**Background**

We supply prosthetic components to clinics. They ask for a left forearm prosthesis with a powered hand, for people who have lost the arm below the elbow. Two muscle signals in the remaining forearm command it. The hand is one standard size; the forearm is shaped to each wearer. This is a premium product: function and repair come before price, but waste does not pay.

**Goals**

- Fingers close fully within 1 s, unloaded.
- The thumb moves under power between the side of the palm and a place opposite the fingers.
- Pinch of 11 N between the thumb and two fingers.
- Hooked over a handle, the hand carries 90 kg at rest, and one finger 32 kg. A grip holds without current.
- A knock on the thumb's side does no damage.
- The hand comes off without tools and goes back on at any angle, but never comes off by a pull. By hand it turns at least 270° each way and rests in steps of 25° or less.
- A charge lasts a day, taken as 600 full grips.
- A clinic can exchange a single digit with hand tools.

**Constraints**

- 150 arms a year.
- Whole arm at most 1.25 kg.
- Hand at most 200 mm long from the wrist joint, and 90 mm across the palm without the thumb.
- The reference wearer's limb ends 146 mm behind the wrist joint. It measures about 80 by 64 mm over the elbow's bony sides and 71 by 52 mm just above them. The arm must stay on without straps.
- Supply of 7.4 V nominal, to suit the clinics' 8.4 V chargers.
- Daily wear with sweat, dust and light splashes. A separate glove covers the hand and keeps water out.

---

**1. Holding sets the strength, not gripping**

A handle lies about 18 mm from the knuckle. 32 kg on one finger gives 314 N × 18 mm = 5.7 N m there. 90 kg over four fingers is 221 N each. The pinch asks for less than 1 N m per digit. A motor sized to hold 5.7 N m would be six times too strong for gripping and would draw current all the while. So the gearing must lock itself.

**2. One motor inside each digit**

Motors in the palm would keep the fingers slim. But five 10 mm motors with 2 mm walls take 70 mm of a 79 mm palm, where the board and the thumb's drive must also go. So each digit's first segment is a milled 7075 housing, 14 mm wide, round its own gearmotor. At a knuckle pitch of 19 mm the palm stays 79 mm wide. Each digit is a module on one M3 screw and one plug.

**3. The worm walks round a fixed wheel**

- A hardened stainless worm sits on the motor's shaft and climbs a 32-tooth phosphor bronze wheel fixed in the knuckle block. The module is 0.6 and the centres are 13.3 mm apart.
- Lead angle: atan(0.6 / 7.4) = 4.6°. It locks while friction stays above about 0.08.
- Speed: 20,000 rpm / (33 × 32) = 18.9 rpm, or 114°/s, of which 112 are counted on. 90° takes 0.8 s.
- Torque: 3.5 mN m/A × 33 × 32 × 0.8 × 0.33 = 0.98 N m at the 1 A limit, of which 0.97 are counted on. The little finger has a shorter motor and about half of this.
- Holding: 5.7 N m / 9.6 mm = 590 N on the teeth. The root stress is estimated at 226 MPa, against a yield of 300. The bronze teeth are therefore 0.25 mm thicker than standard, and the steel thread is as much thinner.
- That thrust goes through a bronze washer into the gearhead's threaded nose. A screwed bronze bush at the other end carries the journal and sets the end play.

**4. The fingertip follows by tendon**

A second motor per finger would add about 14 g each, far out on the hand. Instead two 0.6 mm fibre strands run from the fixed wheel over a roller to a pin in the tip. They bend it 1.09 times as far as the knuckle, and a spring straightens it.

In a pinch, one finger gives 0.97 / (0.073 + 1.09 × 0.026) = 9.6 N, and the thumb 0.97 / 0.067 = 14 N. Two fingers against the thumb therefore pass 11 N.

**5. Current crosses the knuckle on sliding contacts**

A lead here would bend through 90° at every grip. Gold-plated bronze leaves slide on tracks on the wheel's faces instead, insulated by phenolic laminate.

**6. A folded thumb drive with a slipping clutch**

In line, worm, planetary head and motor measure 63 mm, but the palm is only 58 mm wide near the wrist. A 4:1 spur box folds the motor back beside the head, and the row shrinks to 48 mm. With the 16:1 head and a 24-tooth wheel, 16,000 / 1,536 = 10.4 rpm, or about 60°/s over 95° of travel. Peak torque is estimated at 1.5 N m.

The worm would also lock against a knock. 100 N on the thumb's side, 80 mm from the axis, would put 8 / 0.0072 = 1,100 N on its teeth. So the wheel sits on a cone under a disc spring, which slips at 2.2 N m, or 28 N on the thumb's side. A flat face of the same radius would hold only a fifth of that torque.

**7. The palm is a frame and a strut**

A handle pulls about 19 mm in front of the knuckle line, while the frame's screws at the wrist lie 11.6 mm behind it. A frame alone would bend. A strut on the palm side takes 883 × 30.6 / 23 = 1,175 N, which two M3 screws share at the wrist and one takes in shear at the fingers. Platform, frame and strut are milled 7075. Nylon covers carry no hanging load.

**8. A wrist that pulls tighter**

A bayonet is simpler, but it goes home only at certain angles. Here springs press sixteen 4 mm balls down a hardened cone into a round race, so the hand latches at any angle. A pull wedges the balls outward: 883 / 16 = 55 N along the axis for each on average. The handle pulls 19 mm off the axis, which can bring the worst ball to about 180 N.

- Lifting the ball cage 1.4 mm draws the balls in 1.17 mm. They stand 1.0 mm into the race, so they clear it.
- One lug against one stop would allow only 167° each way. An idling lug ring between them makes it about 330°.
- About 5° more, against some 1.5 N m, lifts the cage and frees the hand.
- Three ball plungers in eighteen hollows give 20° steps.
- A four-pole coaxial plug lets its socket turn with the hand.

**9. The forearm hangs on the elbow**

Suction alone would let go when air gets in. The socket's wings spring over the elbow's bony sides and close in above them, and the shell backs the wings. A one-way valve and an air duct let trapped air out.

Every forearm has its own shape, so a laminated shell would need a new form per wearer. Shell and socket are printed in PA12. The socket's wall is 4 mm, and the shell's is 2.6 mm before it fills out round the socket.

**10. Supply and leads**

Two 1,300 mAh lithium cells in series give 7.4 V. They are 70 mm long and fit in the 104 mm between wrist ring and socket. With all motors at rated current, one grip and release takes 2.6 A × 1.6 s = 1.2 mAh, so 600 take 0.7 Ah. The wrist contacts carry 8 A against a peak of 5.5 A. Electrode and battery leads are long enough to be plugged in outside the wrist.

**Making, at 150 a year**

- 7075 frames, blocks and housings: milled. Connector and wrist ring: turned. No die would pay back.
- Worms, coupling, lock ring and ball sleeve: stainless 420, hardened and ground where they run or fit.
- Worm wheels: bronze, hobbed straight through.
- Covers, shroud and tips: PA12 powder printing, with pin holes drilled or reamed afterwards.
- Bought: gearmotors, the thumb's rotation motor and planetary head, cells, electrodes, valve, charge port, coaxial pair, plungers, plain bushes and ceramic tendon guides.

**Assembly and service**

1. Pin each wheel in its block. Fit worm and motor in the housing, thread the tendon, mesh worm and wheel and press in the pivot.
2. Add the roller and the tip with its spring, and pin the tendon to the tip.
3. Set the thumb's clutch with a torque gauge.
4. Build thumb drive, thumb and frame onto the platform. Screw on the fingers and plug them in, then fit the strut.
5. Add wrist connector and covers.
6. Bond the wrist ring into the shell. Fit cells, port and socket, draw the leads out, plug them in and screw in the coupling.
7. Push the hand on.

For repair the coupling comes out first, with plug and board on it.

**Check against the brief**

- Closing: met, 0.8 s unloaded.
- Powered thumb: met, 95°.
- Pinch: met by calculation, about 14 N with two fingers. One finger alone gives 9.6 N.
- 32 kg and 90 kg: met by calculation on the fingers' first segments, not yet on the wrist, where the dents that 180 N on a ball leaves in cone and race have to be worked out; both are to be tested. The first thing to test is the single M3 screw of a finger's block: it sits 3.5 mm from the block's front edge and takes about 314 × 30 / 3.5 = 2,700 N of the 0.8 × 5.03 × 1,220 = 4,900 N at which it may break. Missed at the fingertips, whose nylon cheeks are estimated to yield at about 50 N; the wheel's teeth, too, are laid out for only 5.7 / (0.073 + 1.09 × 0.026) = 56 N there. The wearer's instructions therefore keep heavy loads in fully closed fingers, against the palm, and 32 kg on one finger to thin handles, since its teeth would yield with the load 18 × 300 / 226 = 24 mm from the knuckle. The first segments lean 18° when open and close by 90° more, so in a hanging hand they slope down toward the palm and should bring the handle in; this is to be tested with the glove on, with thin and thick handles. The brief allows no such limits, so the need stays open: the buyer must be asked, or tips and worm wheels made stronger. The socket also carries far less than 90 kg, since the wearer's elbow sets its limit; what the worn arm may carry has to be agreed with the clinics.
- Grip without current: not shown, since greased steel on bronze can come near the friction of 0.08 that it needs; creep under vibration is to be tested. If it slips, the worm needs a smaller lead angle or the motor a brake.
- Knock on the thumb: the clutch gives at 28 N; to be tested.
- Wrist: met, about 330° each way in 20° steps. A pull alone cannot release it. It comes off by hand and latches at any angle.
- 600 grips: not shown. At rated current, the motors take 0.7 of 1.3 Ah, but 0.65 s at the 5.5 A peak in each grip would use up the rest. The controller must cut stalls short; slower closing under load, stalls and standby current are to be tested.
- Exchange of a digit: met for the fingers; to be tested for the thumb, whose leads run through its hollow journal. Each digit's plug is fitted to its leads in place. Index and thumb take longer, because their plugs lie under the strut, whose screws are behind the wrist connector.
- Mass: met, estimated at 1.05 kg. The printed shell may bring it to 1.12 kg.
- Size: met, 79 mm wide and under 190 mm long.
- Limb: shaped to the sizes given; hold and comfort are to be tested on the wearer. PA12 is stiff and milky, so the skin cannot be inspected through it; a clear trial socket is needed first.
- Supply: met, 7.4 V, and 2 × 4.2 = 8.4 V when charged. Whether the clinics' chargers fit the magnetic port is a question for the buyer.
- Muscle signals: two electrodes sit in the socket; their sites and the control program are to be tried on the wearer.
- Sweat and dust: to be tested. The joints have no seals and rely on the glove. Splashes can creep in between shell and socket, where a seal is still missing.
- Price: not costed.

One more open point is the unthroated wheels. They start on point contact and must bed in by an estimated 0.06 mm, which is about 0.6 mm at the fingertip. Whether they bear 590 N before that is to be tested; if not, they must be run in before delivery or hobbed with a throat.

design.py (build123d, millimetres) builds the pieces and their assembly, and ends with product, the parts list, where each made piece names the folder of its shop programs. Its other words: bodies: what moves as one, the first standing still; joins: how the copies of a body hold; joints: a tree, each at 0 in the pose drawn; stops: copies that meet at the end of a range; couples: gears, screws, belts and cables; followers: pushed along until they touch; springs: their two ends; cables: drawn only; order: each copy with the way it comes from, and how far; show: about six seconds of the product at work; stands: false if it is held, hung or bolted down; mounted: what a wall, door or bench holds; pushed: stays until it is moved on; bends: pressed aside as the other moves; yearly: how many are made in a year; spec: the ratings, loads, sizes and flows of such a product; drives: what moves each axis; tools: tool points with their payload; harnesses: wires and cables with their ends, holds and runs, cut to length. Part 1 of 4:

FILE: design.py
"""Left myoelectric forearm prosthesis: a hand with five worm-driven digits and a powered thumb rotation
on a quick-disconnect wrist, with forearm shell, socket, battery and electrodes."""
import functools
import math

from build123d import *


# Pose. The hand's frame: x toward the little finger, y toward the fingertips, z out of the palm.
AXIS_HEIGHT = 34
WRIST_TURN = 13
KNUCKLE_OPEN, TIP_OPEN, THUMB_CLOSED = 18, 8, 5
KNUCKLE_TRAVEL, THUMB_TRAVEL, ROTATION_TRAVEL = 90, 60, 95
TENDON_RATIO = 1.09  # the tendon's two cranks keep within 5 degrees of this line
FINGERS = {  # knuckle x, knuckle y, fan, digit size, degrees closed
    "index": (-28.5, 81, 2, 6, 8),
    "middle": (-9.5, 82, 0, 6, 7),
    "ring": (9.5, 76, -2, 5, 4),
    "little": (28.5, 60, 0, 2, 0),
}
THUMB_SIZE = 5
THUMB_AT, THUMB_LEAN, THUMB_CRANK = (-19, 39, 4.7), 10, 11

# Fits, on diameter
PRESS, RUN, BOND = 0.02, 0.03, 0.05
PIN_PRESS, PIN_SLIP = 0.01, 0.02  # a knuckle's pins are tight in the bronze and slide in the aluminium
NYLON_PRESS, TIGHT = 0.03, 0.05  # a knurled pin's core in reamed nylon; a rubber sleeve in its hole
LEAD_IN = 0.3

# Worm gears
MODULE, WHEEL_TEETH, ROTATION_TEETH, WHEEL_W = 0.6, 32, 24, 5
PRESSURE_ANGLE, SHIFT, BACKLASH = 20, 0.5, 0.02
TOOTH_GAIN = 0.25  # the bronze teeth are so much thicker than standard, and the hard worm's thread so much thinner
WORM_PITCH_D, WORM_END_D, WORM_THREAD = 6.8, 4.4, 4.6
WORM_D = WORM_PITCH_D + 2 * MODULE
WORM_ROOT_D = WORM_PITCH_D - 2.5 * MODULE
WORM_ROLL_D = WORM_PITCH_D + 2 * SHIFT * MODULE
WORM_LEAD = math.pi * MODULE
WORM_ROOT_W = WORM_LEAD / 2 + TOOTH_GAIN + BACKLASH - 2.5 * MODULE * math.tan(math.radians(PRESSURE_ANGLE))
LEAD_ANGLE = math.degrees(math.atan(MODULE / WORM_ROLL_D))
MOTOR_Z = -(MODULE * WHEEL_TEETH + WORM_ROLL_D) / 2
ROTATION_CENTRES = (MODULE * ROTATION_TEETH + WORM_ROLL_D) / 2

# Along a drive's shaft, from the middle of the worm
HEAD_END, WORM_Y, BUSH_MOUTH, WASHER_Y, NOSE_Y, GEARBOX_Y = -9.7, -8, -6, 5, 6, 8
MOTOR_D, NOSE_D, NOSE_PITCH, WASHER_D = 10, 9, 0.5, 7
SHAFT_D, SHAFT_FLAT = 3, 1.1
END_PLAY = 0.06  # the end bush is screwed home and backed off an eighth of a turn
BUSH_SLOT_W, BUSH_SLOT_DEPTH = 1.2, 0.8
MOTOR_LENGTH, TAG_X = {6: 37, 5: 37, 2: 30}, 2.8

# Motor housing: origin on the knuckle pivot, y along the digit, z to its palm side
DIGIT_LENGTH = {6: 54, 5: 49, 2: 45}
TUBE_W, TUBE_BACK, TUBE_FRONT, TUBE_R, TUBE_Y = 14, -19.5, -4, 6, 11.5
LUG_R, HEAD_FRONT, HEAD_BACK = 3.6, -7.9, -18.5
FORK_W, FORK_START, FORK_FLOOR, MESH_W, MESH_FLOOR, MESH_END = 9.1, -7.2, -9.4, 6.8, -11, 9
CHANNEL_D, CHANNEL_X, CHANNEL_Z, POCKET_R = 3.1, 2.4, -6.5, 1.6
ENTRY_X, ENTRY_Z, ENTRY_END = 2.9, -6.7, 25  # at the knuckle the channels lie farther apart, so that the tendon passes clear of the tracks
GUIDE_D, GUIDE_BORE, GUIDE_MOUTH, GUIDE_L = 3.2, 2.4, 3, 4  # a polished, bell-mouthed guide lines each entry of a finger
EAR_W, EAR_R, EAR_FROM, EAR_GAP, TUBE_SHORT, BROW = 12.4, 4.3, 8.5, 8, 5, 24  # the tendon pin stops on the ears' brow, just past the open tip
ROD_D, TIP_ROD_D, PIN_D, TENDON_PIN_D, FINE_PIN_D, TIP_PIN_L = 3, 2.5, 2.5, 2.5, 1, 17
ROLLER_D, ROLLER_L, ROLLER_BACK, ROLLER_Z, ROLLER_RIM_D, ROLLER_RIM = 2, 6, 7, -6.6, 3, 0.4
TENDON_D, TENDON_X = 0.6, 2.2
TENDON_Z = ROLLER_Z + (ROLLER_D + TENDON_D) / 2  # it runs over the roller, which keeps its lever on the open tip
HOOK_AT, HOOK_R = (4.1, -2.5), 1.6  # spring pin, from the middle joint

# Knuckle block and fixed wheel: origin on the pivot, y away from the palm
BLOCK_W, THUMB_BLOCK_W, BLOCK_FRONT, BLOCK_BACK = 17, 14.4, 3.5, -12
BLOCK_TOP, BLOCK_BASE, BLOCK_SCREW_Y, CHEEKS_W = -7, -13, -10.5, 9
LOCK_PIN_AT, ANCHOR_AT = (-5, 0.5), (5.3, -2.8)
ANCHOR_D, ANCHOR_NECK_D, ANCHOR_NECK_W, ANCHOR_NECK_X = 2.2, 1.4, 0.8, 3.75
CROOK_R, CROOK_SWEEP, OVERRUN = 2.1, 55, 1  # a crook on each lug meets the wheel pin, OVERRUN degrees past the closed digit
LEAD_HOLE_D, LEAD_X, LEAD_Z = 2, 3.7, -6.6
THUMB_SCREW_Z, SHROUD_SCREW_AT = -4.5, (-9.2, -1)
GROOVE_W, GROOVE_DEPTH = 1.2, 1
WHEEL_SECTOR = [(BLOCK_TOP, BLOCK_FRONT), (BLOCK_TOP, -6.1), (-3.6, -8.6), (-5, -12), (12, -12), (12, 7), (6, BLOCK_FRONT)]  # a tooth to spare at each end of the travel

# Sliding contacts
STRIP, LINER, SHOE = 0.3, 0.2, 0.5
TRACK_R, TRACK_W, TRACK_FROM, TRACK_TO = 8.1, 1.4, -133, 18
LEAF_W, LEAF_ROOT_Y, LEAF_Z, LEAF_BEND_R = 1, 9.8, -8, 0.6
LEAF_LEGS, LEAF_BENDS = (4.5, 6.5, 0.8), (7, -35)

# Fingertip: origin on the middle joint. Rows: y, half width, back, front, fullness
TIP_ROWS = [(-6, 8.4, -7.4, 6.2, 4), (-1, 8.6, -7.5, 6.2, 4), (4, 8.6, -7.5, 6.2, 4), (9, 8.1, -7.3, 6.2, 3.5), (14, 6.5, -6.7, 6, 3),
            (19, 5.9, -6, 5.6, 2.7), (24, 5.6, -5.5, 5.3, 2.5), (29, 5.4, -5, 5.3, 2.4), (34, 5.4, -3.4, 6.6, 2.3),
            (39, 5.4, -0.8, 9, 2.2), (44, 5.3, 3.4, 12.6, 2.2), (49, 4.8, 7.6, 16, 2.2)]
TIP_LUG_R, TENDON_PIN_AT = 5.6, (5.9, 0)
PAD_AT, PAD_TILT, PAD_W, PAD_L, PAD_T = (40.3, 6), 42, 10, 10.6, 1.5
PAD_RIM, PAD_NECK = 0.5, 6
INSERT_D, INSERT_Y, INSERT_L, INSERT_Z, INSERT_BORE, INSERT_PIN = 4.8, 25, 4.5, -1.4, 3.6, 2.5
SPRING_WIRE, SPRING_D, SPRING_COILS, SPRING_FREE, SPRING_FITTED = 0.4, 3, 43, 22, 24.9  # inside the hooks, and 32.1 in the fist
KNURL_L = 1.8  # as long as a cheek is thick

# Thumb tip, in the housing's frame, and the shroud round the thumb's root, in the block's
THUMB_ROWS = [(40.6, 7.5, -20.6, -3.8, 3), (45, 7.8, -20.6, -3.8, 3), (50, 8, -20.7, -3.8, 3), (55, 7.9, -20.7, -3.8, 3), (60, 7.5, -20.6, -3.8, 3),
              (65, 7, -20, -3.8, 3), (69, 6.5, -18.8, -3.9, 2.8), (72, 5.6, -17, -4.7, 2.6), (74, 4.1, -14.7, -6.3, 2.3), (75, 2, -12.3, -8.5, 2)]
THUMB_PAD_AT, THUMB_PAD_TILT = (68.8, -5.9), 20  # in a pinch the pads lie within 20 degrees of each other
KEY_PAD_AT, KEY_PAD_ROLL, KEY_PAD_TILT, KEY_PAD_W, KEY_PAD_L = (-5.5, 58.5, -5.8), 45, 7, 6, 12  # in the key grip it lies flat on the index finger's flank
NAIL_AT, NAIL_TILT, NAIL_BLEND, THUMB_SKIN = (57, -20.7), 21, 1.5, -7.2  # the flat on its back, and where its pin holes end
SHROUD_W, SHROUD_FRONT, SHROUD_REACH, SHROUD_ROOT, SHROUD_NOTCH = 17.4, 10, 16.5, -7.4, (-7.4, -1)
HOOD_IN, HOOD_OUT, HOOD_TOP, HOOD_FRONT, HOOD_R, HOOD_W, HOOD_GAP, HOOD_BLEND = 21.2, 22.6, 12, 2.5, 8, 19.6, TUBE_W + 0.8, 1.8

# Thumb carrier and its mounts: y along the rotation axis, from the flexion pivot's level
CARRIER_D, CARRIER_TOP, CARRIER_ARM, CARRIER_FLAT, CARRIER_STEP, CARRIER_FOOT = 17, 9.5, 6.5, -3.3, -23, -21.5
SPIGOT_D, SPIGOT_FLAT, LOWER_D, UPPER_D, UPPER_BORE = 7, 2.8, 5, 6, 3.5
ROTATION_WHEEL_Y, LOWER_SEAT, UPPER_SEAT, BUSH_BODY, BUSH_FLANGE = -28, -34.35, 10.6, 3, 1
LOWER_BUSH_D, UPPER_BUSH_D, BUSH_BOSS_D, WHEEL_ROOM_D = 8, 8, 13, 17.8
CLUTCH_D, CLUTCH_TAPER, CLUTCH_RIM, SLIP_TORQUE = 9, 0.4, 2.5, 2.2  # the cone at the wheel's middle; it slips at so many N m
CLUTCH_THREAD, CLUTCH_PITCH, NUT_D, NUT_FLATS, NUT_T = 6, 0.5, 10, 9, 2
DISC_D, DISC_BORE, DISC_T, DISC_FITTED = 12.5, 6.2, 0.7, 0.78  # disc spring DIN 2093 A 12.5: 1 high when free, 650 N as fitted
SEAT_X = -BLOCK_BASE - THUMB_CRANK
SEAT_DEPTH, WAY_DEPTH = 0.8, 3.5
MAGNET_R, MAGNET_D, MAGNET_L = 6.2, 3, 2
HALL, HALL_AT = (4, 3, 1.5), (2.8, 6.5)  # beyond the magnet's arc, so that the field rises to the end: 12 mT 5 degrees before it, 24 at it
HALL_SLOT_END, HALL_SLOT_W, HALL_SLOT_DEPTH = 0.2, 4.2, 1.6
MOUNT_X, MOUNT_LEG_X, MOUNT_Z, MOUNT_T, MOUNT_FRONT = (-25, -10), (-24.2, -14.6), -8.7, 2.5, 8
MOUNT_SCREWS = [(-21.7, 60), (-17.1, 60)]

# Transfer box: x along its line of shafts, from the planetary head's axis
SPUR_MODULE, SPUR_ANGLE, PINION_TEETH, GEAR_TEETH, SPUR_W, SPUR_BORE = 0.3, 20, 15, 30, 1.8, 2
SPUR_CENTRES = SPUR_MODULE * (PINION_TEETH + GEAR_TEETH) / 2
CASE_X, CASE_LEAN, CASE_R, CASE_FLOOR, CASE_H, LID_T = 11.5, 20, 6.2, 2.5, 6.9, 1.5
FIRST_STAGE, SECOND_STAGE, GEAR_ROOM_D, LAY_BUSH_D, LAY_COLLAR_D = 2.7, 4.9, 10.2, 4, 2.8
ROTATION_MOTOR_L, BOSS_D, BOSS_PITCH, PLANETARY_NOSE, PLANETARY_NOSE_D = 24, 6, 0.5, 3, 5
LID_SCREWS = [(6.5, -7.2), (6.5, 7.2)]
WORM_SHIFT = 1

# Platform, frame, strut and board
PLATFORM_D, PLATFORM_T, PILOT_H, RELIEF, TROUGH_Y, WORM_BOSS_R, WORM_BOSS_EDGE = 46, 5, 1, 1.5, 2.5, 5.4, 5
BUSH_BOSS_Y, EDGE_POST_Y, HEAD_ROOM = 8.5, 10, {3: 7, 2.5: 6.2}
FLANGE_SCREW_R, FLANGE_SCREW_ANGLES = 20.7, (25, 70, 115)  # on the palm side, and the same opposite
WIRE_HOLE_AT, WIRE_HOLE_D = (6.2, 8.5), 6
FRAME_BACK, WEB_TOP, SHELF_FRONT, SHELF_T, NOTCH_W, NOTCH_FLOOR, TAB_W = -17, -14.5, 3, 5, 9, -8.5, 12
FOOT_X, FOOT_TOP, FOOT_FRONT, RISER_X = (-13, 10), 12, -8.5, 13.6
FOOT_SCREWS, CASE_SCREW = [(-8.5, -11.6), (5.5, -11.6)], (15, -10.5)  # x, z
STRUT_X, STRUT_W, STRUT_BACK, STRUT_FRONT, STRUT_SCREW_Y, STRUT_END, POST_Y = -2, 7, 7, 16, 60, 3.8, 57
STRUT_FOOT, STRUT_SCREWS_Z = (5.2, 17.5), (7.9, 14.8)
BOARD_Z, BOARD_T = -12.5, 1
BOARD_OUTLINE = [(-19, 13.5), (10.5, 13.5), (10.5, 29), (29, 29), (29, 41), (11, 41), (11, 56), (-25, 56), (-25, 29), (-19, 23)]
BOARD_SCREWS = [(-21.5, 36), (25.5, 35), (-9.5, 52)]
SOCKETS = {"J1": (17, 36), "J2": (-2.4, 52.4), "J3": (5.5, 52.4), "J4": (7.3, 46.6), "J5": (7.3, 40.9), "J6": (-2.4, 40.3), "J7": (-2.4, 34), "J8": (-1, 46.4)}
SWITCH_AT, SWITCH_PITCH, SWITCH_TRAVEL, SWITCH_WELL = (-11, 31), 2.5, 2, (15, 10)
BACK_SCREWS, BACK_SCREW_Z = [(-1.5, 8.5), (1, 60.6)], -20.5

# Covers. Rows: y, thumb side, far side, back, front, fullness (front, back), widest line
PALM_ROWS = [(0, -30.5, 26.5, -25, 25, (2.8, 2.3), -2), (10, -31, 27, -25, 24.5, (3, 2.4), -2), (20, -32, 31.5, -24.5, 23, (3.1, 2.7), -2.5),
             (30, -34.5, 35, -24, 20.5, (3.4, 3.2), -3), (40, -37.5, 38, -23.5, 17, (4.2, 4), -4), (50, -39, 39.3, -23, 13.5, (5.2, 4.6), -4.5),
             (60, -39.5, 39.3, -22.5, 10.5, (6, 4.8), -5), (70, -39.5, 39.3, -22, 8, (6, 4.8), -5), (80, -39.5, 39.3, -21, 7, (6, 4.8), -5)]
COVER_WALL, END_WALL, COVER_EDGE, SEAM = 1.6, 1.3, -9.4, 0.2
PARTING, POCKET_X, POCKET_TOP, POCKET_BLEND, DECK_END = -9.4, 10.6, 10.4, 1.3, 26  # in the carrier's frame
SCOOP, SCOOP_R, SCOOP_BLEND = [(-9.5, POCKET_TOP), (-18.8, 22.5), (-21.2, 34)], 12, 2  # it clears the thumb on its closing stop
COVER_SCREW_X, COVER_SCREW_Y, COVER_SCREW_Z, EDGE_SCREW, EDGE_POST_Z = -2.5, 34, 18.2, (11.5, 7.5, 21.8), 18

# Wrist: z along the arm toward the hand, from the covers' lower edge
FLANGE_D, FLANGE_T, BARREL_D, BARREL_END, LAND_END = 47, 3.5, 36, -23.5, -8.3
BALL_D, BALLS, BALL_R, BALL_Z = 4, 16, 17, -14
PILOT_D, BARREL_BORE, BARREL_FLOOR = 30, 24.6, -17.5
CORE_D, CORE_END, CORE_BORE, CORE_PILOT_D, CORE_PILOT_END, CORE_THREAD, CORE_PITCH = 27, -13, 22.6, 25.2, -15, 25, 0.75
CONE_ANGLE, LOCK_D, LOCK_RIM_D, LOCK_RIM, SPANNER_R, SPANNER_D = 40, 31.6, 32.8, -22.5, 14.3, 2
LIFT, CAGE_END, SLEEVE_BORE, SLEEVE_TOP, WINDOW_D, KEY_W, KEY_H = 1.4, -17.4, 35.2, -10.4, 3.9, 4.4, 3
CAGE_TOP = LAND_END - LIFT
CAM_END, CAM_D, CAM_H, CAM_GAP = -20.5, 35, 2.2, 0.15  # the cams' flanks rise at 45 degrees
LUG_W, LUG_BORE, LUG_D, LUG_TOP, LUG_END = 5, 33, 35.2, -19, -25.3
LOCK_SPRING_WIRE, LOCK_SPRING_D, LOCK_SPRING_COILS, LOCK_SPRING_FREE, LOCK_SPRING_FITTED = 0.5, 3.4, 7, 9.9, 7.4  # 8 N each, 12.5 N lifted
LOCK_SPRING_R, LOCK_SPRING_ANGLES = 15.4, (45, 90, 135)  # and the same opposite
RACE_D, RACE_TOOL, RACE_Z = 38.2, 5, BALL_Z - 0.15
DETENT_R, DETENTS, DETENT_D, PLUNGERS = 9.2, 18, 2.3, 3
BAND_D, BAND_TOP, BAND_END, COUPLING_D, COUPLING_FLOOR, COUPLING_END = 44.5, -5.1, -8.2, 40, -23.6, -28
MOAT_D, MOAT_BORE, MOAT_FLOOR, COUPLING_SCREW_R, COUPLING_SCREWS = 35.6, 22.6, -25.6, 14.6, 6
DOG_R, DOG_TOP, DOG_COLLAR_D, DOG_COLLAR, DOG_STEM_D, DOG_STROKE = 16.5, COUPLING_FLOOR - 0.2, 3.5, 1, 2, 1.8
DOG_SPRING_WIRE, DOG_SPRING_D, DOG_SPRING_COILS, DOG_SPRING_FREE, DOG_SPRING_FITTED = 0.3, 3, 5, 6, 4.6  # 1 N, 2.1 N under the lug
STEM_D, STEM_END, PLUG_D, JACK_D = 20, -33.8, 8, 10
RING_D, RING_TOP, RING_BORE, RING_FLOOR, RING_END = 44, BAND_END - 0.2, 23, -34.5, -38
PLUG_BACK, JACK_TOP, PEG_R, PEG_D = -40, -13, 6.8, 2
WRIST_BOARD_D, WRIST_BOARD_T, PLUG_PITCH = 21, 1.6, 2.5
WRIST_POLES = ("EMG_CLOSE", "GND", "+7V4", "EMG_OPEN")  # poles 1 to 4 of the coaxial plug and of its socket
COLLAR_D, COLLAR_BEAD_D, COLLAR_BORE, COLLAR_TOP, COLLAR_END, COLLAR_LINE = 48, 49, RING_D - 0.1, -9, -22, -18.5  # shut in between the band and the shell
BALL_PLUNGER_D = 4  # thread, M
BALL_PLUNGER_L = 9  # body length, without the nose
BALL_PLUNGER_NOSE = 2.5  # ball diameter
BALL_PLUNGER_S = 0.8  # stroke; the nose stands out as far
BALL_PLUNGER_SLOT = 0.6  # screwdriver slot's width; 0 with a hexagon socket
BALL_PLUNGER_HEX = 0  # hexagon socket across flats; 0 with a slot
BALL_PLUNGER_DEEP = 0.7  # depth of the slot or socket

# Forearm, about the wrist axis. Rows: y, thumb side, far side, underside, top
SHELL_ROWS = [(COLLAR_END, -24, 24, -24, 24), (-40, -24.3, 24.3, -24.3, 24.3), (-58, -25.3, 25.3, -25, 25.3), (-76, -29, 29.5, -27, 29), (-94, -32.5, 33.5, -28.5, 32),
              (-112, -35.5, 36.5, -30, 35), (-130, -38, 39, -31, 38), (-148, -40, 42, -32.3, 40.5), (-166, -41.5, 44.7, -33.2, 43), (-184, -42.7, 47, -33.8, 45.3),
              (-202, -44, 48.8, -34, 47), (-220, -47.8, 50, -34, 48), (-238, -54, 50, -34, 48.2), (-256, -54.6, 49.3, -34, 48), (-274, -54.4, 47.5, -34, 47.3),
              (-284, -53.9, 45.6, -33.4, 46), (-293, -52.8, 42.4, -32.2, 44), (-303, -50.6, 39.6, -30.2, 41.3), (-313, -48.2, 38.4, -28, 38.8),
              (-328, -46.6, 37.6, -26.6, 37.4)]
SOCKET_ROWS = [(-142.2, -7, 7, -2, 12), (-145.4, -15, 15, -8, 18), (-152, -23.3, 21.3, -13.8, 24.3), (-161, -28.5, 25.5, -17, 28), (-172, -32, 28.5, -19.3, 31),
               (-184, -35.5, 31.5, -22, 34), (-196, -38.5, 33.8, -24.4, 36.6), (-208, -40.5, 35, -26.3, 38.5), (-219, -43, 35.8, -27.5, 39.8),
               (-230, -47.6, 36.4, -28.4, 40.7), (-241, -50, 36.8, -29.1, 41.4), (-255, -50.6, 37.2, -29.5, 41.8), (-270, -51, 37.6, -29.9, 42.2),
               (-282, -50.5, 37.6, -29.7, 41.8), (-293, -49.2, 37, -28.6, 40.2), (-303, -47, 35.8, -26.6, 37.6), (-313, -44.6, 34.8, -24.4, 35.2),
               (-330, -43, 34, -23, 33.8)]  # widest over the elbow's condyles; the wings close in above them, and the arm hangs there
SOCKET_END = [(-146.2, -10, 10, -5, 15), (-148.7, -16.6, 16.6, -9.6, 19.6), (-153.5, -23.4, 21.4, -13.9, 24.4)]  # the hollow's first rows
SHELL_WALL, SOCKET_WALL, BRIM_Y, BRIM_R = 2.6, 4, -220, 1.2
NEST_Y, NEST_GAP = -190, 0.1  # from here to the elbow the shell lies close round the socket
SHELL_TRIM = (45, (0.47, 0.22, 1), [(-60, -211), (-32, -214), (-23, -217), (-14, -225), (-7.5, -237), (-6.5, -249), (-10, -265), (-13.5, -278), (-12.5, -289.5),
                                    (-6, -298), (5, -301), (17, -297), (35, -289), (50, -283.5), (75, -277)])  # height, the elbow's axis, trim line
SOCKET_TRIM = (40, (0.6, 0.12, 1), [(-60, -229), (-31, -229.5), (-22.5, -233), (-18.5, -243), (-19, -256), (-23.5, -274), (-24, -292), (-20, -305),
                                    (-10.5, -313), (3, -315), (20, -311.5), (35, -305), (46, -298), (61, -292), (100, -286)])
PORT_AT, PORT_OUT, PORT_W, PORT_L, PORT_DEPTH = (-27.4, -99, 19.2), (-0.8, 0.17, 0.57), 23, 28, 8
VALVE_AT, VALVE_D, VALVE_STEM = (7, -110, 34.2), 14, 8
DUCT_Z, DUCT_HEAD, DUCT_D, DUCT_SPIGOT, DUCT_BORE = 9, 14, 10, 7, 4.5
SOCKET_SCREWS = [((-37.2, -199, 27), (-0.76, 0.17, 0.62), 4), ((16.8, -216, 46), (0.4, 0.1, 0.91), 5)]  # on the shell, outward, thread
SOCKET_SEATS = (10.6, 15.25)  # the socket's inside, under the shell's face at each screw
SLEEVE_HEAD_D, SLEEVE_NUT_D, SLEEVE_HOLE_D, SLEEVE_LENGTH = 14, 8, 7.9, {4: 7, 5: 10}
CELL, CELL_Y, SHELF_Z, TAPE_T = (35, 70, 6), -103, -15, 1.5
GUARD, GUARD_Y, GUARD_SOCKET_X = (30, 16, 2.5), 20, -8
ELECTRODE, ELECTRODE_RIM, LIP_T, SEAL_WALL, SEAL_SQUEEZE = (18, 27, 9.5), 3, 1, 1.2, 0.3  # the seal's wall as fitted, and what it has given
LAND_BLEND, LAND_DRAFT, LAND_WAY_W, LAND_WAY_H, LAND_WAY_L = 2, 20, 38, 11.6, 50  # the electrodes' lands, and their ways in the shell
ELECTRODE_SITES = [((10.3, -171.5, 22.8), (0.39, 0.25, 0.88)), ((-10.6, -171.5, -12.3), (-0.29, 0.21, -0.93))]  # 1.5 into the skin, outward

UP = (Align.CENTER, Align.CENTER, Align.MIN)
CUT, KEEP = Mode.SUBTRACT, Mode.INTERSECT
X, Y, Z = Vector(1, 0, 0), Vector(0, 1, 0), Vector(0, 0, 1)
SIDES = (1, -1)


def facing(origin, z_dir, x_dir=None):
    return Location(Plane(origin, x_dir=x_dir, z_dir=z_dir))


def on_arm(origin, outward):
    """A frame on the forearm, with z outward and y toward the hand."""
    return facing(origin, outward, Y.cross(Vector(outward)))


def polar(radius, degrees):
    return radius * math.cos(math.radians(degrees)), radius * math.sin(math.radians(degrees))


# Frames within the hand
KNUCKLES = [Pos(x, y, 0) * Rot(0, 0, fan) for x, y, fan, _, _ in FINGERS.values()]
THUMB = Pos(THUMB_AT) * Rot(-THUMB_LEAN, 0, 0)
WORM_AT = (THUMB * Pos(WORM_SHIFT, ROTATION_WHEEL_Y, -ROTATION_CENTRES)).position
CASE = facing((CASE_X, WORM_AT.Y, WORM_AT.Z), X, Y) * Rot(0, 0, -CASE_LEAN)
PAD = Pos(0, *PAD_AT) * Rot(-PAD_TILT, 0, 0)
THUMB_PAD = Pos(0, *THUMB_PAD_AT) * Rot(-THUMB_PAD_TILT, 0, 0)
KEY_PAD = Pos(KEY_PAD_AT) * Rot(0, -KEY_PAD_ROLL, 0) * Rot(KEY_PAD_TILT, 0, 0)
SHELF_Y = [y + BLOCK_BASE - SHELF_T for _, y, _, _, _ in FINGERS.values()]


def slab(xs, ys, zs, mode=Mode.ADD, at=Location()):
    """A box between two values on each axis."""
    with Locations(at * Pos(sum(xs) / 2, sum(ys) / 2, sum(zs) / 2)):
        Box(abs(xs[1] - xs[0]), abs(ys[1] - ys[0]), abs(zs[1] - zs[0]), mode=mode)


def boss(start, way, d, length, mode=Mode.ADD, at=Location()):
    with Locations(at * facing(start, way)):
        Cylinder(d / 2, length, align=UP, mode=mode)


def bore(start, way, d, depth, at=Location()):
    boss(start, way, d, depth, CUT, at)


def cross_hole(y, z, d):
    bore((-15, y, z), X, d, 30)


PITCH = {1.6: 0.35, 2: 0.4, 2.5: 0.45, 3: 0.5, 4: 0.7, 5: 0.8}


def tapped(start, way, d, depth, at=Location()):
    """A blind thread, with the tap drill's room beyond it."""
    bore(start, way, d, depth, at)
    bore(start, way, d - PITCH[d], depth + 2 * PITCH[d], at)


def countersink(start, way, d, at=Location()):
    """A 90 degree cone, d across at its mouth: for a screw's head, or as a lead-in."""
    depth = min(1.9, 0.4 * d)
    with Locations(at * facing(start, way)):
        Cone(d / 2, d / 2 - depth, depth, align=UP, mode=CUT)


def width(w):
    return -w / 2, w / 2


def section(y, x0, x1, z0, z1, fullness=2, mid=None):
    """A closed outline across y. Fullness 2 is an ellipse, 6 nearly square."""
    mid = (z0 + z1) / 2 if mid is None else mid
    front, back = fullness if isinstance(fullness, tuple) else (fullness, fullness)
    points = []
    for step in range(32):
        c, s = polar(1, step * 360 / 32 - 70)
        n, high = (front, z1 - mid) if s > 0 else (back, mid - z0)
        reach = (abs(c) ** n + abs(s) ** n) ** (-1 / n)
        points.append(Vector((x0 + x1) / 2 + reach * c * (x1 - x0) / 2, y, mid + reach * s * high))
    return Wire([Edge.make_spline(points, periodic=True, parameters=list(range(33)))])


def even(rows, count=26):
    """Rows at even steps, on curves through the given ones that never overshoot them."""
    steps = [math.hypot(b[0] - a[0], max(abs(v - u) for u, v in zip(a[1:], b[1:]))) for a, b in zip(rows, rows[1:])]
    rates = [[(v - u) / h for u, v in zip(a, b)] for a, b, h in zip(rows, rows[1:], steps)]
    slopes = [rates[0], *([2 * p * q / (p + q) if p * q > 0 else 0 for p, q in zip(a, b)] for a, b in zip(rates, rates[1:])), rates[-1]]
    out = []
    for i in range(count):
        s, k = i * sum(steps) / (count - 1), 0
        while k < len(steps) - 1 and s > steps[k]:
            s, k = s - steps[k], k + 1
        t, h = s / steps[k], steps[k]
        out.append([(1 + 2 * t) * (1 - t) ** 2 * a + t * (1 - t) ** 2 * h * p + t * t * (3 - 2 * t) * b + t * t * (t - 1) * h * q
                    for a, b, p, q in zip(rows[k], rows[k + 1], slopes[k], slopes[k + 1])])
    return out


def skin(rows, wall=0):
    """A smooth body through rows; with wall, the room inside it."""
    return Solid.make_loft([section(y, x0 + wall, x1 - wall, z0 + wall, z1 - wall, *rest) for y, x0, x1, z0, z1, *rest in rows])


def limb(rows):
    return skin([(y, -half, half, back, front, fullness) for y, half, back, front, fullness in rows])


def gear_outline(module, teeth, pressure_angle, backlash, shift=0):
    """Involute teeth, the first one centred on x."""
    pitch_r, slope = module * teeth / 2, math.radians(pressure_angle)
    base_r, middle_r = pitch_r * math.cos(slope), pitch_r + shift * module
    root_r, tip_r = middle_r - 1.25 * module, middle_r + module
    thickness = module * (math.pi / 2 + 2 * shift * math.tan(slope)) - backlash

    def roll(r):
        angle = math.acos(min(base_r / r, 1))
        return math.tan(angle) - angle

    def flank(r, tooth, side):
        half = thickness / (2 * pitch_r) + roll(pitch_r) - roll(r)
        return Vector(*polar(r, tooth * 360 / teeth + side * math.degrees(half)))

    edges = []
    for k in range(teeth):
        edges += [Edge.make_three_point_arc(*(flank(r, k, -1) for r in (root_r, middle_r, tip_r))), Edge.make_line(flank(tip_r, k, -1), flank(tip_r, k, 1)),
                  Edge.make_three_point_arc(*(flank(r, k, 1) for r in (tip_r, middle_r, root_r))), Edge.make_line(flank(root_r, k, 1), flank(root_r, k + 1, -1))]
    return Face(Wire(edges))


def worm_wheel(teeth):
    """A right-handed wheel for the worm, centred on z = 0."""
    # hobbed straight through, without a throat
    twist = math.degrees(WHEEL_W * math.tan(math.radians(LEAD_ANGLE)) / (MODULE * teeth))
    rim = gear_outline(MODULE, teeth, PRESSURE_ANGLE, BACKLASH - TOOTH_GAIN, SHIFT).outer_wire()
    return Solid.make_loft([Pos(0, 0, side * WHEEL_W / 2) * Rot(0, 0, side * twist) * rim for side in SIDES], ruled=True)


def d_shape(d, flat):
    """A round with a flat on its +y side."""
    with BuildSketch() as shape:
        Circle(d / 2)
        with Locations((0, flat + d / 2)):
            Rectangle(d, d, mode=CUT)
    return shape.sketch


def turned(profile, mode=Mode.ADD):
    """Revolves (diameter, z) corners about z."""
    revolve(Face(Wire.make_polygon([(d / 2, 0, z) for d, z in profile])), Axis.Z, mode=mode)


def groove(outer, inner, z, w):
    extrude(Face(Wire.make_circle(outer / 2), [Wire.make_circle(inner / 2)]).moved(Pos(0, 0, z)), amount=w, dir=Z, mode=CUT)


def touch(point, centre, radius, side):
    """Where a line from point touches a circle; side 1 is counter-clockwise from the point."""
    dx, dy = point[0] - centre[0], point[1] - centre[1]
    x, y = polar(radius, math.degrees(math.atan2(dy, dx) + side * math.acos(radius / math.hypot(dx, dy))))
    return centre[0] + x, centre[1] + y


# ---- Fingertips, covers and forearm

SPRING_PIN_AT = (INSERT_Y + INSERT_PIN, INSERT_Z)
TIP_HOLES = [((0, 0), TIP_ROD_D - NYLON_PRESS), (TENDON_PIN_AT, TENDON_PIN_D - NYLON_PRESS), (SPRING_PIN_AT, FINE_PIN_D + BOND)]
THUMB_JOINT = Vector(0, DIGIT_LENGTH[THUMB_SIZE], MOTOR_Z)
THUMB_HOLES = [(THUMB_JOINT + (THUMB_SKIN, 0, 0), TIP_ROD_D - NYLON_PRESS), (THUMB_JOINT + (THUMB_SKIN + 0.2, *HOOK_AT), FINE_PIN_D + BOND)]  # floor, diameter


def make_fingertip():
    with BuildPart() as tip:
        add(limb(TIP_ROWS))
        with BuildSketch(Plane.YZ):  # round lugs
            with BuildLine():
                front, back = touch((8, 9), (0, 0), TIP_LUG_R, 1), touch((8, -10), (0, 0), TIP_LUG_R, -1)
                ThreePointArc(front, (-TIP_LUG_R, 0), back)
                Polyline(back, (8, -10), (55, -10), (55, 20), (8, 20), (8, 9), front)
            make_face()
        extrude(amount=10, both=True, mode=KEEP)
        with BuildSketch(Plane.YZ):  # fork round the housing's ears
            Polygon((-8, -10), (7.5, -10), (7.5, -1.2), (10.4, 1.2), (12.2, 8), (-8, 8), align=None)
        extrude(amount=EAR_W / 2 + 0.2, both=True, mode=CUT)
        with BuildSketch(Plane.YZ):  # room for the spring to swing
            Polygon((6, -5.9), (INSERT_Y, -3.4), (INSERT_Y, INSERT_Z), (6, INSERT_Z), align=None)
        extrude(amount=SPRING_D / 2 + 0.3, both=True, mode=CUT)
        with BuildSketch(Plane(PAD).offset(0.5)):  # the neck that carries the pad
            Ellipse(PAD_W / 2 + PAD_RIM, PAD_L / 2 + PAD_RIM)
        with BuildSketch(Plane(PAD).offset(-PAD_NECK)):
            Ellipse(PAD_W / 2 - 2, PAD_L / 2 - 2)
        loft()
        slab(width(20), width(24), (0, 20), CUT, PAD)
        bore((0, 0, INSERT_Z), Y, INSERT_D + 0.3, INSERT_Y + INSERT_L + 0.2)
        for spot, d in TIP_HOLES:
            cross_hole(*spot, d)
    return tip.part


def make_thumb_tip():
    joint = DIGIT_LENGTH[THUMB_SIZE]
    with BuildPart() as room:  # its cheeks lie on the housing's ears, and its roof on their edges
        with BuildSketch(Plane.YZ):
            Polygon((30, -25), (joint + 6.3, -25), (joint + 6.3, MOTOR_Z + EAR_R + 0.2), (joint - 2.4, MOTOR_Z + EAR_R + 0.2), (joint - TUBE_SHORT + 0.2, -6.4),
                    (joint - TUBE_SHORT + 0.2, 0), (30, 0), align=None)
        extrude(amount=EAR_W / 2 + 0.15, both=True)
        with BuildSketch(Plane.XZ):
            RectangleRounded(TUBE_W + 0.3, 0.3 - 2 * TUBE_BACK, TUBE_R)
        extrude(amount=-70, mode=KEEP)
    with BuildPart() as tip:
        add(limb(THUMB_ROWS))
        slab(width(20), (-5, 25), (-10, 0), CUT, Pos(0, *NAIL_AT) * Rot(NAIL_TILT, 0, 0))
        fillet(tip.faces().filter_by(GeomType.PLANE).sort_by(Axis.Z)[0].edges(), NAIL_BLEND)
        with BuildSketch(Plane(KEY_PAD)) as seat:  # of the key pad
            Ellipse(KEY_PAD_W / 2 + PAD_RIM, KEY_PAD_L / 2 + PAD_RIM)
        extrude(amount=-3)
        extrude(seat.sketch, amount=3, mode=CUT)
        slab(width(20), width(20), (0, 10), CUT, THUMB_PAD)
        add(room.part, mode=CUT)
        for floor, d in THUMB_HOLES:
            bore(floor, X, d, 20)
    return tip.part


def rubber_pad(w, length):
    with BuildPart() as pad:
        with BuildSketch():
            Ellipse(w / 2, length / 2)
        extrude(amount=PAD_T)
    return pad.part


def make_pad():
    return rubber_pad(PAD_W, PAD_L)


def make_key_pad():
    return rubber_pad(KEY_PAD_W, KEY_PAD_L)


def make_thumb_shroud():
    lip = (SHROUD_REACH, -math.sqrt(HOOD_OUT ** 2 - SHROUD_REACH ** 2))
    with BuildPart() as shroud:
        with BuildSketch(Plane.YZ):
            with BuildLine():
                RadiusArc((0, -HOOD_OUT), lip, -HOOD_OUT)
                Polyline(lip, (SHROUD_REACH, 5), (13, SHROUD_FRONT), (-2, SHROUD_FRONT), (SHROUD_ROOT, 6), (BLOCK_BASE + 1.1, 6), (BLOCK_BASE + 1.1, BLOCK_BACK + 0.3),
                         (SHROUD_ROOT, BLOCK_BACK + 0.3), (SHROUD_ROOT, -HOOD_OUT), (0, -HOOD_OUT))
            make_face()
        extrude(amount=SHROUD_W / 2, both=True)
        with BuildSketch(Plane.XY):  # rounded edges of the hood
            with Locations((0, -HOOD_OUT)):
                Rectangle(SHROUD_W + 2, 6)
            RectangleRounded(SHROUD_W + 0.1, 2 * HOOD_OUT + 0.1, 2.5, mode=CUT)
        revolve(axis=Axis.X, revolution_arc=170, mode=CUT)
        with BuildSketch(Plane.YZ):  # the thumb's swing
            Circle(HOOD_IN)
            Polygon((-20, -HOOD_IN), (0, -HOOD_IN), (0, 0), (-20, 0), align=None)
            Polygon((0, -16.6), (13, -16.6), (30, -11.1), (30, 20), (0, 20), align=None)
            Polygon((-4.4, SHROUD_FRONT - 1.8), (2.8, SHROUD_FRONT - 1.8), (2.8, 25), (-4.4, 25), align=None, mode=CUT)
        extrude(amount=THUMB_BLOCK_W / 2 + 0.1, both=True, mode=CUT)
        slab((-SHROUD_W, 0), (BLOCK_BASE, SHROUD_NOTCH[0]), (SHROUD_NOTCH[1], SHROUD_FRONT), CUT)  # the block's corner is bare on the palm side
        boss((THUMB_BLOCK_W / 2, *SHROUD_SCREW_AT), X, 4, 1)
        bore((0, *SHROUD_SCREW_AT), X, 2.2, 10)  # screw on the hand's back
        countersink((SHROUD_W / 2, *SHROUD_SCREW_AT), -X, 4.1)
    return shroud.part


@functools.cache
def palm_skin(wall=0):
    return skin(PALM_ROWS, wall)


def knuckle_line(edge, inset=0, start=0.1):
    """All between the wrist and the stepped line that runs at edge from the knuckle pivots."""
    (_, index, *_), (_, middle, *_), (x, ring, *_), (_, little, *_) = FINGERS.values()
    with BuildPart() as room:
        with BuildSketch():
            Polygon((-50, start), (50, start), (50, little + edge - inset), (2 * x - inset - 0.6, little + edge - inset), (2 * x - inset - 0.6, ring + edge - inset),
                    (-inset - 0.6, ring + edge - inset), (-inset - 0.6, middle + edge - inset), (-2 * x, middle + edge - inset),
                    (-2 * x, index + edge - inset), (-50, index + edge - inset), align=None)
        extrude(amount=40, both=True)
    return room.part


def thumb_pocket(grow=0):
    """The recess that the thumb's root swings in, with the scoop that the thumb closes into."""
    with BuildPart() as pocket:
        with BuildSketch(Plane(THUMB).offset(PARTING - 1)) as plan:
            Polygon((-40, CARRIER_STEP), (POCKET_X, CARRIER_STEP), (POCKET_X, POCKET_TOP), *SCOOP, (-40, SCOOP[-1][1]), align=None)
            fillet(plan.vertices().group_by(Axis.X)[-1], 1.5)
            fillet(plan.vertices().sort_by_distance(SCOOP[1])[0], SCOOP_R)
            if grow:
                offset(amount=grow)
        extrude(amount=50)
    return pocket.part


def on_scoop(edge):
    x, y, z = (THUMB.inverse() * Pos(edge @ 0.5)).position
    return SCOOP[-1][0] < x < SCOOP[0][0] and POCKET_TOP + 1 < y < SCOOP[-1][1] - 3 and z > PARTING + 1


def on_pocket(edge):
    x, y, z = (THUMB.inverse() * Pos(edge @ 0.5)).position
    return x < POCKET_X + 1 and CARRIER_STEP - 1 < y < POCKET_TOP + 0.1 and z > PARTING + 1


def make_palm_cover():
    with BuildPart() as room:
        add(knuckle_line(COVER_EDGE, END_WALL, END_WALL))
        slab(width(100), (20, 90), (-40, BLOCK_FRONT + 0.3))
        add(palm_skin(COVER_WALL), mode=KEEP)
        add(thumb_pocket(END_WALL), mode=CUT)
        boss((COVER_SCREW_X, COVER_SCREW_Y, STRUT_FRONT), Z, 8.6, 10, CUT)
        boss((*EDGE_SCREW[:2], EDGE_POST_Z), Z, 6.6, 10, CUT)
    with BuildPart() as cover:
        add(palm_skin())
        add(knuckle_line(COVER_EDGE), mode=KEEP)
        slab(width(200), width(200), (-60, PARTING + SEAM), CUT, THUMB)
        add(thumb_pocket(), mode=CUT)
        fillet(cover.edges().filter_by(GeomType.BSPLINE).filter_by(on_scoop), SCOOP_BLEND)
        fillet(cover.edges().filter_by(GeomType.BSPLINE).filter_by(on_pocket), POCKET_BLEND)
        add(room.part, mode=CUT)
        bore((0, -1, 0), Y, PLATFORM_D + 0.5, PLATFORM_T + 1.2)
        bore((BUSH_AT.X, -1, BUSH_AT.Z), Y, BUSH_BOSS_D + 0.6, END_WALL + 1.1)  # clear of the platform's bosses
        slab((BUSH_AT.X - BUSH_BOSS_D / 2 - 0.3, 0), (-1, END_WALL + 0.1), (0, BUSH_AT.Z), CUT)
        slab((WORM_BOSS_X[0] - 0.3, 0), (-1, END_WALL + 0.1), (0, WORM_AT.Z + WORM_BOSS_R + 0.3), CUT)
        bore((0, CARRIER_STEP - 2, 0), Y, WHEEL_ROOM_D, 3, THUMB)
        slab(width(WHEEL_ROOM_D + 1), (CARRIER_STEP - 2, CARRIER_STEP + 1), (-20, -1), CUT, THUMB)
        slab((0, POCKET_X + 3), (CARRIER_STEP - 2, CARRIER_STEP + 14), (-20, -4.5), CUT, THUMB)  # clear of the rotation drive
        slab((-6.6, POCKET_X - 1), (POCKET_TOP - 1, POCKET_TOP + 2), (-20, MOUNT_FRONT + 0.7), CUT, THUMB)  # clear of the upper mount
        for knuckle in KNUCKLES:  # a key reaches each finger's screw
            bore((0, BLOCK_SCREW_Y, 0), Z, 6.8, BLOCK_FRONT + 1.9, knuckle)
            bore((0, BLOCK_SCREW_Y, 0), Z, 3.4, 20, knuckle)
        for knuckle, side in ((KNUCKLES[0], -1), (KNUCKLES[3], 1)):  # the seam with the outer hoods leans as the cover lifts
            slab((0, side * 15), (-0.5, 10), (-25, 0), CUT, knuckle * Pos(0, COVER_EDGE, BLOCK_FRONT) * Rot(-THUMB_LEAN, 0, 0))
        bore((COVER_SCREW_X, COVER_SCREW_Y, STRUT_FRONT - 1), Z, 3.4, 10)
        bore((COVER_SCREW_X, COVER_SCREW_Y, COVER_SCREW_Z), Z, 6.2, 5)
        bore((*EDGE_SCREW[:2], EDGE_POST_Z - 1), Z, 2.4, 10)
        bore(EDGE_SCREW, Z, 4.3, 5)
    return cover.part


def knuckle_hood():
    with BuildPart() as hood:
        boss((-HOOD_W / 2, 0, 0), X, 2 * HOOD_OUT, HOOD_W)
        fillet(hood.edges().filter_by(GeomType.CIRCLE), 3.5)
        with BuildSketch(Plane.YZ) as side:
            Polygon((-15, -25), (HOOD_TOP, -25), (HOOD_TOP, HOOD_FRONT), (COVER_EDGE + SEAM, HOOD_FRONT), (COVER_EDGE - 2.2, -11), (-15, -11), align=None)
            fillet(side.vertices().sort_by_distance((HOOD_TOP, HOOD_FRONT))[0], HOOD_R)
        extrude(amount=HOOD_W, both=True, mode=KEEP)
        with BuildLine(Plane.YZ):  # the cheeks are rounded toward the finger, and form the webs between the fingers
            FilletPolyline((BLOCK_TOP, HOOD_FRONT), (HOOD_TOP, HOOD_FRONT), (HOOD_TOP, HEAD_BACK + 2), radius=HOOD_R)
        with BuildSketch(Plane.XZ.offset(-BLOCK_TOP)):
            with Locations((0, HOOD_FRONT)):
                Rectangle(HOOD_GAP + 2 * HOOD_BLEND, 2 * HOOD_BLEND)
            with Locations((0, HOOD_FRONT - HOOD_BLEND)), GridLocations(HOOD_GAP + 2 * HOOD_BLEND, 1, 2, 1):
                Circle(HOOD_BLEND + 0.05, mode=CUT)
        sweep(mode=CUT)
    return hood.part


def make_back_cover():
    with BuildPart() as room:
        add(knuckle_line(BLOCK_TOP + 0.4, start=END_WALL))
        add(palm_skin(COVER_WALL), mode=KEEP)
        slab((-30, -9.6), (CARRIER_STEP - END_WALL, DECK_END), (PARTING - END_WALL, 0), CUT, THUMB)  # deck under the thumb
        for x, y in BACK_SCREWS:
            boss((x, y, FRAME_BACK), -Z, 7.5, 10, CUT)
        slab(*(width(side + 2 * END_WALL) for side in SWITCH_WELL), (-30, -17.6), CUT, Pos(SWITCH_AT))
        for knuckle, side in ((KNUCKLES[0], -1), (KNUCKLES[3], 1)):  # full walls under the outer hoods
            slab((side * (BLOCK_W / 2 + 0.2), side * 15), (BLOCK_BASE - 2, 0), (-30, 10), CUT, knuckle)
    with BuildPart() as cover:
        add(palm_skin())
        add(knuckle_line(COVER_EDGE), mode=KEEP)
        slab(width(200), width(200), (PARTING, 60), CUT, THUMB)
        for knuckle in KNUCKLES:
            add(knuckle * knuckle_hood())
        add(room.part, mode=CUT)
        for knuckle in KNUCKLES:
            with BuildSketch(Plane(knuckle * Location(Plane.YZ))):
                Circle(HOOD_IN)
                with Locations((BLOCK_TOP - 20, 0)):
                    Rectangle(40, 50, mode=CUT)
            extrude(amount=HOOD_GAP / 2, both=True, mode=CUT)
            slab(width(BLOCK_W + 0.6), (BLOCK_BASE - SHELF_T - 0.3, BLOCK_TOP + 0.5), (BLOCK_BACK - 0.3, 10), CUT, knuckle)
            slab(width(TAB_W + 0.6), (BLOCK_BASE - SHELF_T - 0.3, BLOCK_TOP + 0.5), (FRAME_BACK - 0.3, 0), CUT, knuckle)
        bore((0, -1, 0), Y, PLATFORM_D + 0.5, PLATFORM_T + 1.2)
        for x, y in BACK_SCREWS:
            bore((x, y, FRAME_BACK + 1), -Z, 2.8, 12)
            bore((x, y, BACK_SCREW_Z), -Z, 5.2, 6)
        with BuildSketch(Plane.XY.offset(-19)):  # the switch's lever ends flush, in a well that takes a fingertip
            with Locations(SWITCH_AT):
                RectangleRounded(*SWITCH_WELL, 4)
        extrude(amount=-10, mode=CUT)
        slab(width(5), width(2.5), (-20, -17), CUT, Pos(SWITCH_AT))
    return cover.part


def elbow_trim(height, way, line):
    """What is trimmed off beyond a line, along the elbow's axis."""
    with BuildPart() as waste:
        with BuildSketch(Plane.XY.offset(height)):
            with BuildLine():
                Spline(*line)
                Polyline(line[-1], (line[-1][0], -380), (line[0][0], -380), line[0])
            make_face()
        extrude(amount=130, dir=Vector(way).normalized(), both=True)
    return waste.part


def electrode_outline(margin=0):
    with BuildSketch() as outline:
        RectangleRounded(ELECTRODE[0] + 2 * margin, ELECTRODE[1] + 2 * margin, 3 + margin)
    return outline.sketch


def electrode_land(wall=0):
    """The flat in the socket's hollow for an electrode's seal; with wall, its outside."""
    blend = LAND_BLEND + wall
    with BuildPart() as land:
        extrude(Pos(0, 0, 2 * LIP_T + wall) * electrode_outline(ELECTRODE_RIM + 0.3 + 0.7 * blend), amount=-12 - wall, taper=-LAND_DRAFT)
        fillet(land.edges().group_by(Axis.Z)[-1], blend)
    return land.part

def make_forearm_shell():
    rows = even(SHELL_ROWS, 2 * len(SHELL_ROWS))
    with BuildPart() as room:
        add(skin(rows, SHELL_WALL))
        slab(width(80), (CELL_Y - CELL[1] / 2, CELL_Y + CELL[1] / 2), (SHELF_Z - 2, SHELF_Z), CUT)  # flat for the cells
        boss((*VALVE_AT[:2], VALVE_AT[2] - 5), Z, VALVE_D + 3, 10, CUT)
        with BuildSketch(Plane(on_arm(PORT_AT, PORT_OUT)).offset(-6)):
            Ellipse(PORT_W / 2 + 2, PORT_L / 2 + 2)
        extrude(amount=10, mode=CUT)
        slab(width(200), (-400, NEST_Y), width(200), CUT)
        add(skin(even(SOCKET_ROWS), -NEST_GAP))
        for (x, _, z), (u, _, w) in ELECTRODE_SITES:  # the electrodes and their lands pass here as the socket slides in
            with BuildSketch(Plane(on_arm((x, NEST_Y + 1, z), (u, 0, w)) * Location(Plane.XZ))):
                RectangleRounded(LAND_WAY_W, 2 * LAND_WAY_H, LAND_BLEND + SOCKET_WALL + 2)
            extrude(amount=LAND_WAY_L)
    with BuildPart() as shell:
        add(skin(rows))
        add(room.part, mode=CUT)
        add(elbow_trim(*SHELL_TRIM), mode=CUT)
        bore((0, RING_END, 0), Y, RING_D + 0.3, 20)
        for y in RING_GROOVES:
            bore((0, y, 0), Y, RING_D + 1.1, 2)
        with BuildSketch(Plane(on_arm(PORT_AT, PORT_OUT)).offset(-2.8)):
            Ellipse(PORT_W / 2 + 0.2, PORT_L / 2 + 0.2)
        extrude(amount=6, mode=CUT)
        with BuildSketch(Plane(on_arm(PORT_AT, PORT_OUT))):
            Ellipse(PORT_W / 2 - 2.3, PORT_L / 2 - 2.3)
        extrude(amount=-9, mode=CUT)
        bore(VALVE_AT, -Z, VALVE_STEM + 0.3, 8)
        bore((*VALVE_AT[:2], VALVE_AT[2] - 1.5), Z, VALVE_D + 0.4, 6)
        for (at, out, d), seat in zip(SOCKET_SCREWS, SOCKET_SEATS):
            bore((0, 0, -15), Z, d + 0.3, 18, on_arm(at, out))
            bore((0, 0, SLEEVE_LENGTH[d] - seat + 0.8), -Z, SLEEVE_NUT_D + 0.2, 15, on_arm(at, out))
            bore((0, 0, -0.6), Z, 2 * d + 0.2, 3, on_arm(at, out))
    return shell.part


def limb_model():
    """The socket's hollow."""
    with BuildPart() as model:
        add(skin(even(SOCKET_END + SOCKET_ROWS[3:-1] + [(SOCKET_ROWS[-1][0] - 1, *SOCKET_ROWS[-1][1:])]), SOCKET_WALL))
        add([on_arm(*site) * electrode_land() for site in ELECTRODE_SITES])
    return model.part


def make_inner_socket():
    """A cup, shaped to one wearer's limb. Its wings spring over the elbow's condyles, and its brim stands free of the shell."""
    with BuildPart() as socket:
        add(skin(even(SOCKET_ROWS)))
        add([on_arm(*site) * electrode_land(SOCKET_WALL) for site in ELECTRODE_SITES])
        add(limb_model(), mode=CUT)
        add(elbow_trim(*SOCKET_TRIM), mode=CUT)
        fillet(socket.edges().filter_by(lambda edge: edge.bounding_box().max.Y < BRIM_Y and edge.length > 10), BRIM_R)
        bore((*VALVE_AT[:2], DUCT_Z), -Y, DUCT_SPIGOT, 45)
        for at, out, _ in SOCKET_SCREWS:
            bore((0, 0, 0), -Z, SLEEVE_HOLE_D, 20, on_arm(at, out))
        for site in ELECTRODE_SITES:
            extrude(on_arm(*site) * electrode_outline(SEAL_WALL), amount=8, mode=CUT)
    return socket.part


DUCT_END, DUCT_SHOULDER = (VALVE_AT[1] - rows[0][0] for rows in (SOCKET_END, SOCKET_ROWS))
DUCT = [(DUCT_SPIGOT - 0.6, DUCT_END), (DUCT_SPIGOT + 0.08, DUCT_END - 0.5), (DUCT_SPIGOT + 0.08, DUCT_SHOULDER - 0.3), (DUCT_D, DUCT_SHOULDER - 0.3),
        (DUCT_D, DUCT_HEAD / 2), (DUCT_HEAD, DUCT_HEAD / 2), (DUCT_HEAD, -DUCT_HEAD / 2)]


def make_air_duct():  # from the socket's end to the valve
    with BuildPart() as duct:
        turned([(0, DUCT_END), *DUCT, (0, -DUCT_HEAD / 2)])
        bore((0, 0, 0), Z, DUCT_BORE, DUCT_END)
        bore((0, -3, 0), Y, VALVE_STEM + 0.1, DUCT_HEAD)
    return duct.part


COLLAR_PROFILE = [(COLLAR_D - 1.6, COLLAR_TOP), (COLLAR_D, COLLAR_TOP - 0.8), (COLLAR_D, COLLAR_LINE), (COLLAR_BEAD_D, COLLAR_LINE - 1), (COLLAR_BEAD_D, COLLAR_END)]


def make_wrist_collar():
    with BuildPart() as collar:
        turned([(COLLAR_BORE, COLLAR_TOP), *COLLAR_PROFILE, (COLLAR_BORE, COLLAR_END)])
        countersink((0, 0, COLLAR_TOP), -Z, RING_D + 0.5)
        with BuildSketch(Plane.XY.offset(COLLAR_LINE)):
            Circle(COLLAR_D)
            Circle(COLLAR_D / 2 - 0.3, mode=CUT)
        extrude(amount=0.8, mode=CUT)
    return collar.part


# ---- Digits

def crook_angle(travel):
    """Where the crook leaves the lug, so that the wheel pin lies in it at the end of the travel."""
    centre, pin, apart = LUG_R + CROOK_R, math.hypot(*LOCK_PIN_AT), CROOK_R - PIN_D / 2
    ahead = math.acos((centre ** 2 + pin ** 2 - apart ** 2) / (2 * centre * pin))
    return math.degrees(math.atan2(*LOCK_PIN_AT[::-1]) + ahead) - KNUCKLE_OPEN - travel - OVERRUN


def motor_housing(size, thumb=False):
    joint, crook = DIGIT_LENGTH[size], crook_angle(THUMB_TRAVEL if thumb else KNUCKLE_TRAVEL)
    hook = (joint + HOOK_AT[0], MOTOR_Z + HOOK_AT[1])
    with BuildPart() as housing:
        with BuildSketch(Plane.XZ.offset(-TUBE_Y)):  # tube
            with Locations((0, (TUBE_BACK + TUBE_FRONT) / 2)):
                RectangleRounded(TUBE_W, TUBE_FRONT - TUBE_BACK, TUBE_R)
        extrude(amount=-joint)
        with BuildSketch(Plane.XZ.offset(-TUBE_Y)):  # gear head
            RectangleRounded(TUBE_W, -2 * TUBE_BACK, TUBE_R)
        extrude(amount=TUBE_Y - HEAD_END + 1)
        with BuildSketch(Plane.YZ) as side:  # lugs at the knuckle, ears at the middle joint
            with BuildLine():
                heel, shin = touch((HEAD_END, HEAD_FRONT), (0, 0), LUG_R, -1), polar(LUG_R, crook)
                horn = Vector(polar(LUG_R + CROOK_R, crook)) - Vector(polar(CROOK_R, crook + CROOK_SWEEP))
                crown, brow = (joint, MOTOR_Z + EAR_R), Vector(joint, MOTOR_Z) + polar(EAR_R, BROW)
                nose, chin = Vector(hook) + polar(HOOK_R, BROW), Vector(hook) + polar(HOOK_R, -40)
                Polyline(chin, (joint + 2.2, TUBE_BACK - 1), (5, TUBE_BACK - 1), (HEAD_END, HEAD_BACK), (HEAD_END, HEAD_FRONT), heel)
                RadiusArc(heel, shin, LUG_R)
                RadiusArc(shin, horn, -CROOK_R)
                Polyline(horn, (TUBE_Y - 1, TUBE_FRONT), (TUBE_Y, TUBE_FRONT), (TUBE_Y + 2, 0), (joint - TUBE_SHORT, 0), (joint - TUBE_SHORT, crown[1]), crown)
                RadiusArc(crown, brow, EAR_R)
                Line(brow, nose)
                RadiusArc(nose, chin, HOOK_R)
            make_face()
            fillet([side.vertices().sort_by_distance(corner)[0] for corner in ((joint - TUBE_SHORT, crown[1]), (TUBE_Y - 1, TUBE_FRONT))], 2.1)
        extrude(amount=TUBE_W, both=True, mode=KEEP)
        for s in SIDES:
            slab((s * EAR_W / 2, s * TUBE_W), (joint - EAR_FROM, 70), (-25, 0), CUT)
            bore((s * CHANNEL_X, ENTRY_END, CHANNEL_Z), Y, CHANNEL_D, 50)  # for a tendon strand and a motor lead
            bore((s * ENTRY_X, ENTRY_END + 1, ENTRY_Z), -Y, CHANNEL_D, 40)
            if not thumb:
                bore((s * ENTRY_X, TUBE_Y + GUIDE_L, ENTRY_Z), -Y, GUIDE_D + BOND, 30)
        bore((0, GEARBOX_Y, MOTOR_Z), Y, MOTOR_D + 0.1, 70)
        bore((0, HEAD_END, MOTOR_Z), Y, NOSE_D, 20)  # one thread, M9 x 0.5, for the end bush and the motor's nose
        for w, y0, y1, floor in housing_pockets(size, thumb):
            with BuildSketch(Plane.XY.offset(floor)):
                with Locations((0, (y0 + y1) / 2)):
                    RectangleRounded(w, y1 - y0, POCKET_R)
            extrude(amount=20, mode=CUT)
        cross_hole(0, 0, ROD_D + RUN)
        cross_hole(joint, MOTOR_Z, TIP_ROD_D + RUN)
        cross_hole(*hook, FINE_PIN_D + BOND)
        countersink((TUBE_W / 2, 0, 0), -X, ROD_D + 2 * LEAD_IN)
        countersink((EAR_W / 2, joint, MOTOR_Z), -X, TIP_ROD_D + LEAD_IN)
        if not thumb:
            cross_hole(joint - ROLLER_BACK, ROLLER_Z, FINE_PIN_D + BOND)
    return housing.part


def housing_pockets(size, thumb):
    """Open to the palm side, for block, wheel, roller and tendon: width, from, to, floor."""
    joint = DIGIT_LENGTH[size]
    roller = [] if thumb else [(ROLLER_L + 0.2, joint - ROLLER_BACK - 3.1, joint, ROLLER_Z - 2.6)]
    return [(FORK_W, HEAD_END - 4, TUBE_Y, HEAD_FRONT), (FORK_W, FORK_START, TUBE_Y, FORK_FLOOR), (MESH_W, BUSH_MOUTH, MESH_END, MESH_FLOOR),
            *roller, (EAR_GAP, joint - TUBE_SHORT, joint + 10, MESH_FLOOR)]


def make_housing_6():
    return motor_housing(6)


def make_housing_5():
    return motor_housing(5)


def make_housing_2():
    return motor_housing(2)


def make_thumb_housing():
    return motor_housing(THUMB_SIZE, thumb=True)
